Makers of bench instruments, pump housings and test cartridges need a quick connection in the panel. The user locks on a syringe or line and removes it often; a soft tube stays connected behind. The product is a female Luer lock panel-mount fitting with a hose barb. Its passage is always open, and users want to see liquid and bubbles in it.

The panels, nuts, tubes and spanners below are already in use. The nut is tightened by fingers.

| Need | Target or limit |
|---|---|
| Volume | 500,000 a year |
| Luer side, ISO 80369-7 | Socket mouth 4.270–4.315 mm, 6% taper, at least 7.5 mm deep. Outside thread: two right-hand starts, lead 5 mm, 7.73–7.83 mm across, at most 1.2 mm thick at the root, flanks 25–30°. Hub at most 6.73 mm across for the first 5.5 mm |
| Panel | Hole 6.48 mm, thickness 1–3 mm |
| Nut | 1/4-28 UNF, 2.5 mm thick, 150 N mm |
| Held during tightening by | 5/16 inch spanner |
| Tube | Soft, 1.59 mm bore; pushed on with at most 25 N, holds a 20 N pull |
| Reach from panel's front face | At most 10 mm forward, 13 mm back |
| Pressure and temperature | 3 bar, 5–50 °C |
| Pressure loss | At most 3 kPa with water at 100 ml/min |
| Pull on Luer thread | 35 N |
| Sideways load at tube end | 3 N at room temperature |
| Luer locking torque | 100 N mm without turning in the panel |
| Cleaning | 70% ethanol, bleach; steam at 121 °C, disconnected |
| Visibility | Bubbles visible through the wall |

**Design reasoning**

## What loads so small a fitting

Pressure is the mild load. At 3 bar it pushes on the 4.29 mm Luer mouth with 0.3 × 14.5 = 4.3 N. Hands do more:

- The nut, at 150 N mm, pulls about 150 / (0.24 × 6.35) = 98 N, taking 0.24 as the torque factor. I use 100 N.
- A locked Luer may pull with 35 N, away from the panel. At worst this adds to the nut's pull.
- A knock of 3 N at the tube end bends the slender rear of the fitting.

The standard fixes the front and the nut fixes the middle. My choices are the order along the axis, the passage between the two ends, the barb and the material.

## Which side the nut comes from

| Choice | Taken | Rejected, and why |
|---|---|---|
| Nut side | Behind the panel, over the barb | In front: a 1/4-28 nut cannot pass the 7.78 mm Luer thread |
| Construction | One piece | Separate barb, pressed or glued in: adds a leak path and 500,000 joints a year |
| Spanner grip | Hexagon | Two flats: the spanner fits only every 180° |
| Socket depth | 14.3 mm | 7.5 mm: leaves a 12.7 mm bore, over ten diameters long, and shank walls near 2 mm |
| Barb crest | 2.39 mm | 2.07 mm, an easier 1.3 times the tube bore: the neck becomes too weak |
| Material | Clarified polypropylene | Polycarbonate: clearer and stronger, but alkaline cleaners can crack it under constant stress |
| Process | Injection moulding | Turning: at one minute each, 8,300 machine hours a year |

From the front come the Luer hub, hexagon, threaded shank and barb. The hub takes 6.35 mm, which covers the 5.5 mm the collar needs. The hexagon adds 2.54 mm, so the fitting stands 8.89 mm proud.

Behind the hexagon, a 3 mm panel, a 2.5 mm nut and a 0.6 mm end chamfer need 6.1 mm; the shank is 6.35 mm. The stem and barb add 4.93 mm, for a rear reach of 11.28 mm.

## A Luer thread that leaves a two-part mould

The mould parts along the axis. A thread with a 5 mm lead is so steep that near the parting line its flanks would lock into the steel. With 25° flanks this happens within about 27° of the line at the thread's root. Each start therefore begins about 30° past the line and ends 40° before the other side, wrapping 110° at the root. Its ends are cut as flats that also release.

The ridge is 1.15 mm thick at the root and 0.6 mm at the crest. The front face and the rim's back trim it, leaving about 54° of helical rear flank on each start. Those two flanks stand on about 6 mm² of root, so 35 N gives 6 MPa in shear.

Behind the rim the barrel drops to 5.85 mm, well inside the 6.73 mm limit, for a wall of 0.8–1.0 mm. Its thinnest ring is 13 mm², and 35 N puts 2.7 MPa on it.

## One long socket instead of a long thin pin

The Luer taper runs on to 14.3 mm, most of the way through the shank. It provides its own draft and leaves 0.70–0.87 mm of wall under the panel thread's root. Only 5.87 mm remains for the narrow bore, so the steel pin that forms it is about five diameters long.

The bore is 1.19 mm at its middle, with 0.5° of draft, and 1.14 mm at the tip. At 100 ml/min the water leaves at 1.64 m/s. Its velocity head is 1.3 kPa; 1.5 heads for entry and exit plus 0.2 kPa of friction make about 2.2 kPa. A 1.0 mm bore would lose about 3.8 kPa and miss the target.

The price is liquid held in the socket beyond the male tip: 0.09–0.10 ml, depending on how far the cone enters. A 0.4 mm radius in the floor's corner helps flushing, but the space does not drain itself.

## The shank under the nut

The thread measures 6.28 mm over the crests, so it passes the 6.48 mm hole. It runs right up to the hexagon; a plain run-out longer than 1 mm would stop the nut before it clamped the thinnest panel. The root is rounded to 0.13 mm.

The weakest ring, beside the hexagon, is π/4 × (5.165² − 3.757²) = 9.9 mm². The nut puts 10 MPa on it, or about 12 MPa with torsion. Adding the whole Luer pull gives 135 / 9.9 = 13.6 MPa, about 15 MPa with torsion. The resin yields near 30 MPa at room temperature. At roughly 370 N mm the nut alone would reach yield, so a spanner may hold the hexagon but must not drive the nut.

## Barb grip against neck strength

The barb is one cone with a sharp shoulder. Its 2.39 mm crest stretches the tube 1.5 times, which is a lot. The reason is the neck behind it: 2.0 mm outside, with a 0.4 mm wall. A 3 N side load acts 3.67 mm from the start of the straight neck: 11 N mm / 0.68 mm³ = 16 MPa. With a 2.07 mm crest and the same shoulder step, the neck would be 1.68 mm and reach 32 MPa, past yield.

The tip is chamfered to 1.44 mm so that it enters the 1.59 mm tube. The stem flares back to 2.39 mm where it meets the shank.

## What the mould asks of the shape

| Piece | Count | Material | Process |
|---|---|---|---|
| Body | 1 | PP medical, clear | Injection moulding |

- Two halves form the hub, hexagon, shank and neck. They part through two corners of the hexagon, so no flat lies along the pull.
- Within 5° of the parting line the panel thread has an undercut of about 0.006 mm, which the plastic can spring over.
- One core, drawn from the mouth, forms the socket and bore.
- An unsplit insert, drawn off the tip, forms the cone and pilot. Both narrow toward the tip, and the seam stops at the crest instead of crossing the seal.
- The gate is on a hexagon flat, so melt flows from the thickest section to the thin barb. A dimple 1.8 mm wide and 0.25 mm deep keeps the gate's stub below the spanner's face.

## Fitting it

There are no bought parts inside the product and no factory assembly. The user supplies the nut and tube. The body goes through the panel barb first, the nut is tightened by fingers while a spanner holds the hexagon, and the tube is pushed on straight until it meets the shank. The male Luer goes on last.

## Check against the brief

| Target | Verdict |
|---|---|
| 500,000 a year | Met: one cavity at an assumed 20 s needs 2,800 hours |
| Luer sizes | Met as drawn: mouth 4.29 mm, depth 14.3 mm, thread 7.78 mm, hub 6.6 mm; mouldings to be gauged |
| Panel and nut | Met: 0.20 mm hole clearance; 2.75 mm of full thread behind a 3 mm panel |
| 5/16 inch spanner | Met as drawn: 7.92 mm across flats against 7.94 mm nominal; with 0.02 mm to spare, the moulding's tolerance must be set and gauged |
| Reach | Met: 8.89 mm forward, 11.28 mm back |
| Tube, 25 N on and 20 N hold | To be tested; estimates are 17 N and 30 N |
| 3 bar, 5–50 °C | Hoop stress under the thread is only 0.8 MPa; both seals to be tested hot and cold |
| 3 kPa loss | To be tested, also with cold water: about 2.2 kPa by calculation, but entry losses in so short a bore are uncertain |
| 35 N Luer pull | Not shown yet: about 15 MPa at the shank with the nut tight is half the room-temperature yield, but omits the notch at the thread's root and creep under the nut's lasting pull. Both must be worked out, then tested at 50 °C, where the resin is weaker |
| 3 N sideways | Not shown yet: the neck's 16 MPa is below the 30 MPa yield, but the stem meets the shank in a sharp corner, at 12 MPa before any notch effect. A fillet there isn't in the model; it must be added and the peak stress worked out |
| 100 N mm without turning | Not met once the plastic creeps: panel friction is estimated at 140 N mm when new, but only 70 N mm if half the nut's pull is lost; to be tested new and aged |
| Cleaning and steam | Resin suits them; sizes after steam to be tested |
| Visible bubbles | To be tested, since this resin is slightly hazy |

The weak spots are the thin neck, the hard-stretched tube, the liquid held in the socket, and creep. Creep will relax the nut's grip, so the user should hold the hexagon when locking a tight Luer. The instructions therefore have the nut tightened again by fingers after each steaming, once cool, and at a regular interval between. No interval is set yet: the aged test must show how soon the nut's pull falls to about 100 / 140 = 71% of its first value, below which the fitting no longer resists 100 N mm. Holding and retightening don't meet the brief. Either the hexagon's rear face gets teeth or a wider flange, neither of them drawn so far, or the buyer must agree to both habits; that answer isn't in.

design.py (build123d, millimetres) builds the pieces and their assembly, and ends with product, the parts list, where each made piece names the folder of its shop programs. Its other words: bodies: what moves as one, the first standing still; order: each copy with the way it comes from, and how far; stands: false if it is held, hung or bolted down; mounted: what a wall, door or bench holds; yearly: how many are made in a year; spec: the ratings, loads, sizes and flows of such a product.

FILE: design.py
"""Female Luer lock panel-mount fitting with a barb for 1/16 inch tube: one clear moulding."""
from math import ceil, cos, radians, tan

from build123d import *


MATERIAL = "PP medical"

# Stations along the body's axis, Z, from the Luer mouth. The mould parts on the plane ZX.
RIM_END = 1.3
BARREL_START = 1.45
HEX_START = 6.35
SHANK_START = 8.89
SHANK_END = 15.24
NECK_START = 16.5
BARB_START = 17.78
PILOT_START = 19.65
LENGTH = 20.17
DRAFT = 0.5  # of the bore and the pilot

# Female Luer lock, ISO 80369-7, in its threaded form
MOUTH_D = 4.29  # the middle of 4.270 to 4.315
MOUTH_R = 0.12  # lead-in
TAPER = 0.06  # on the diameter
SOCKET_DEPTH = 14.3
FLOOR_R = 0.4
LUER_D = 7.78
LUER_ROOT_D = 6.6
LUER_PITCH = 2.5
LUER_STARTS = 2
LUER_ROOT_WIDTH = 1.15  # 1.2 at most; the crest is then 0.6
LUER_FLANK_ANGLE = 25
LUER_RIDGE_AT = 0.9  # its middle, on the Y axis
LUER_ENDS = ((2.95, 3), (3.25, 150))  # radius and angle of the flats that blunt each start short of the seam
BARREL_D = 5.85

# Hexagon for a 5/16 inch spanner
HEX_AF = 7.92
HEX_CHAMFER_ANGLE = 30
DIMPLE_D = 1.8  # in the far flat, so that the gate breaks off below the spanner's face
DIMPLE_DEPTH = 0.25
DIMPLE_SLOPE = 45

# Panel thread, 1/4-28 UNF class 2A (ASME B1.1), for a hole of 6.48 and a finger-tight nut
SHANK_D = 6.28
SHANK_PITCH_D = 5.69  # the middle of 5.652 to 5.735
SHANK_PITCH = 0.907
SHANK_FLANK_ANGLE = 30
SHANK_ROOT_R = 0.13
SHANK_CHAMFER = 0.6
SHANK_GROOVE_AT = 7.47  # on +X

# Barb for soft tube of 1/16 inch bore
BARB_D = 2.39
NECK_D = 2.0
PILOT_D = 1.75
TIP_CHAMFER = 0.15
BORE_D = 1.19  # at its middle

OVERLAP = 0.04  # of a thread's section past the face that it meets
HEX_R = HEX_AF / 2 / cos(radians(30))
HEX_MIDDLE = (HEX_START + SHANK_START) / 2
FLOOR_D = MOUTH_D - TAPER * SOCKET_DEPTH
BORE_TAPER = (LENGTH - SOCKET_DEPTH) * tan(radians(DRAFT))
TIP_D = PILOT_D - 2 * (LENGTH - PILOT_START) * tan(radians(DRAFT))
LUER_LEAD = LUER_PITCH * LUER_STARTS
SHANK_TURNS = ceil((SHANK_END - SHANK_GROOVE_AT) / SHANK_PITCH)


def luer_half_width(r):
    """Half the thickness of the Luer thread's ridge at a radius."""
    return LUER_ROOT_WIDTH / 2 - (r - LUER_ROOT_D / 2) * tan(radians(LUER_FLANK_ANGLE))


def luer_start():
    """One right-hand start of the Luer thread, on the +Y side, blunt at both ends."""
    foot, top, z = LUER_ROOT_D / 2 - OVERLAP, LUER_D / 2 + OVERLAP, LUER_RIDGE_AT - LUER_LEAD / 4
    with BuildPart() as start:
        with BuildLine() as path:
            Helix(pitch=LUER_LEAD, height=LUER_LEAD * LUER_ENDS[-1][1] / 360, radius=LUER_D / 2, center=(0, 0, z))
        with BuildSketch(Plane.XZ):
            Polygon((foot, z - luer_half_width(foot)), (top, z - luer_half_width(top)),
                    (top, z + luer_half_width(top)), (foot, z + luer_half_width(foot)), align=None)
        sweep(path=path.line, is_frenet=True)
        for radius, angle in LUER_ENDS:
            split(bisect_by=Plane.YZ.rotated((0, 0, angle)).offset(radius), keep=Keep.BOTTOM)
    return start.part


def luer_hub():
    """The barrel and its rim, which carries the two-start thread and is coned at the back."""
    start = luer_start()
    with BuildPart() as hub:
        with BuildSketch():
            Circle(LUER_ROOT_D / 2)
        extrude(amount=LENGTH, both=True)
        with PolarLocations(0, LUER_STARTS):
            add(start)
        with BuildSketch(Plane.XZ):
            Polygon((0, 0), (LUER_D / 2, 0), (LUER_D / 2, RIM_END), (BARREL_D / 2, BARREL_START),
                    (BARREL_D / 2, HEX_START), (0, HEX_START), align=None)
        revolve(axis=Axis.Z, mode=Mode.INTERSECT)
    return hub.part


def shank_groove():
    """One right-hand turn of the panel thread's round-bottomed groove, starting on +X at z = 0."""
    slope = tan(radians(SHANK_FLANK_ANGLE))
    apex, top = SHANK_PITCH_D / 2 - SHANK_PITCH / 4 / slope, SHANK_D / 2 + OVERLAP
    with BuildPart() as groove:
        with BuildLine() as path:
            Helix(pitch=SHANK_PITCH, height=SHANK_PITCH, radius=SHANK_D / 2)
        with BuildSketch(Plane.XZ) as vee:
            Polygon((apex, 0), (top, -(top - apex) * slope), (top, (top - apex) * slope), align=None)
            fillet(vee.vertices().sort_by(Axis.X)[0], SHANK_ROOT_R)
        sweep(path=path.line, is_frenet=True)
    return groove.part


def passage(undersize=0):
    """The open way through the body: rounded mouth, Luer socket, floor and drafted bore."""
    mouth, floor, inlet, outlet = ((d - undersize) / 2 for d in (MOUTH_D, FLOOR_D, BORE_D + BORE_TAPER, BORE_D - BORE_TAPER))
    with BuildPart() as room:
        with BuildSketch(Plane.XZ) as half:
            Polygon((0, -1), (BARREL_D / 2, -1), (BARREL_D / 2, 0), (mouth, 0), (floor, SOCKET_DEPTH),
                    (inlet, SOCKET_DEPTH), (outlet, LENGTH), (0, LENGTH), align=None)
            fillet(half.vertices().sort_by_distance((mouth, 0))[0], MOUTH_R)
            fillet(half.vertices().sort_by_distance((floor, SOCKET_DEPTH))[0], FLOOR_R)
        revolve(axis=Axis.Z)
    return room.part


def make_body():
    hub, groove = luer_hub(), shank_groove()
    with BuildPart() as body:
        # Shank, chamfered and threaded right up to the hexagon
        with BuildSketch(Plane.XY.offset(SHANK_START)):
            Circle(SHANK_D / 2)
        extrude(amount=SHANK_END - SHANK_START)
        chamfer(body.edges().sort_by(Axis.Z)[-1], SHANK_CHAMFER)
        for turn in range(SHANK_TURNS):
            with Locations((0, 0, SHANK_GROOVE_AT + turn * SHANK_PITCH)):
                add(groove, mode=Mode.SUBTRACT)

        add(hub)

        # Hexagon with two corners on the seam: chamfered toward the mouth, flat toward the panel, dimpled for the gate
        with BuildSketch(Plane.XY.offset(HEX_START)):
            RegularPolygon(HEX_R, 6)
        extrude(amount=SHANK_START - HEX_START)
        with BuildSketch(Plane.XZ):
            Polygon((HEX_AF / 2, HEX_START), (HEX_AF, HEX_START),
                    (HEX_AF, HEX_START + HEX_AF / 2 * tan(radians(HEX_CHAMFER_ANGLE))), align=None)
        revolve(axis=Axis.Z, mode=Mode.SUBTRACT)
        with BuildSketch(Plane(origin=(0, HEX_AF / 2, HEX_MIDDLE), z_dir=(0, -1, 0))):
            Circle(DIMPLE_D / 2)
        extrude(amount=DIMPLE_DEPTH, taper=DIMPLE_SLOPE, mode=Mode.SUBTRACT)

        # Flared stem, neck, sharp-shouldered barb and pilot
        with BuildSketch(Plane.XZ) as stem:
            Polygon((0, SHANK_END), (BARB_D / 2, SHANK_END), (NECK_D / 2, NECK_START), (NECK_D / 2, BARB_START),
                    (BARB_D / 2, BARB_START), (PILOT_D / 2, PILOT_START), (TIP_D / 2, LENGTH), (0, LENGTH),
                    align=None)
            chamfer(stem.vertices().sort_by_distance((TIP_D / 2, LENGTH))[0], TIP_CHAMFER)
        revolve(axis=Axis.Z)

        add(passage(), mode=Mode.SUBTRACT)
    return body.part


if __name__ == "__main__":
    body = make_body()
    assembly = Compound(children=[
        Location((0, 0, HEX_R), (0, 90, -60)) * body,  # Body-1
    ])


def on_axis(station):
    return [station, 0, HEX_R]


def act(name, mate, by, curve, source="worked"):
    """A user's move."""
    return {"act": name, "mate": mate, "from": curve[0][0], "to": curve[-1][0], "grip": "Body-1",
            "at": on_axis(HEX_MIDDLE), "by": by, "curve": curve, "source": source}


# Where a collar bears on the upper start's rear flank, 30 degrees short of the body's Y axis
FLANK_R = 3.7
FLANK_AT = LUER_RIDGE_AT - LUER_LEAD * 30 / 360 + luer_half_width(FLANK_R)

product = {
    "name": "Female Luer lock panel-mount barb fitting",
    "yearly": 500000,
    "pieces": {"Body": {"folder": "body", "material": MATERIAL, "finish": "clear"}},
    "bodies": {"fitting": ["Body-1"]},
    "order": [{"put": ["Body-1"]}],
    "stands": False,
    "mounted": ["Body-1"],
    "spec": {
        "size": [LENGTH, HEX_AF, 2 * HEX_R],
        "grams": 0.3,
        # The 1/4-28 is a mounting thread for a nut, drawn as a helix; it is no ferrule fitting.
        "mates": [["Body-1", "luer female lock"], ["Body-1", "1/4-28 UNF"]],
        "wetted": ["Body-1"],
        "meets": ["water", "ethanol", "bleach", "autoclave"],
        "range_c": [0, 121],  # 60 at most under pressure; 121 only unmated, in the autoclave
        "bar": 3,
        "flows": [{"of": "water", "bar": 3, "in": on_axis(1), "out": on_axis(PILOT_START), "bore": 1.1}],
        "loads": [{"in": "Body-1", "bar": 3},
                  # The collar's pull is shared by both Luer starts; here one takes it all
                  {"on": "Body-1", "newtons": 35, "way": [-1, 0, 0], "at": [FLANK_AT, 0, HEX_R + FLANK_R]},
                  # The pull of the panel nut, finger tight at 150 N mm; it takes no spanner
                  {"on": "Body-1", "newtons": 100, "way": [1, 0, 0], "at": on_axis(SOCKET_DEPTH)}],
        "acts": [
            act("lift", "bench", ["weight"], [[0, 0.003], [30, 0.003]]),
            act("push through panel", "panel hole 6.48", ["thread crests brushing the hole"], [[0, 0], [5, 0.1], [11.3, 0.5]], "estimated"),
            act("fitting nut", "1/4-28 nut", ["thread friction", "squeezed panel"], [[0, 5], [1290, 8], [1330, 150]], "estimated"),
            act("hose on barb", "hose 1.6", ["hose stretched over the cone"], [[0, 0], [0.5, 1], [2.4, 8], [4.9, 17]]),
            act("luer slip", "luer male", ["wedging tapers"], [[0, 0], [5.5, 0.2], [5.9, 27]]),
            act("luer slip off", "luer male", ["friction on the taper"], [[5.9, 20], [5.5, 0.2], [0, 0]]),
            act("luer lock", "luer male lock", ["thread friction", "wedging tapers"], [[0, 2], [180, 5], [210, 100]]),
            act("luer lock off", "luer male lock", ["friction on taper and flanks"], [[210, 50], [180, 5], [0, 2]]),
            act("hose off barb", "hose 1.6", ["shoulder biting the hose"], [[4.9, 30], [2.4, 18], [0, 0]], "estimated"),
        ],
    },
}
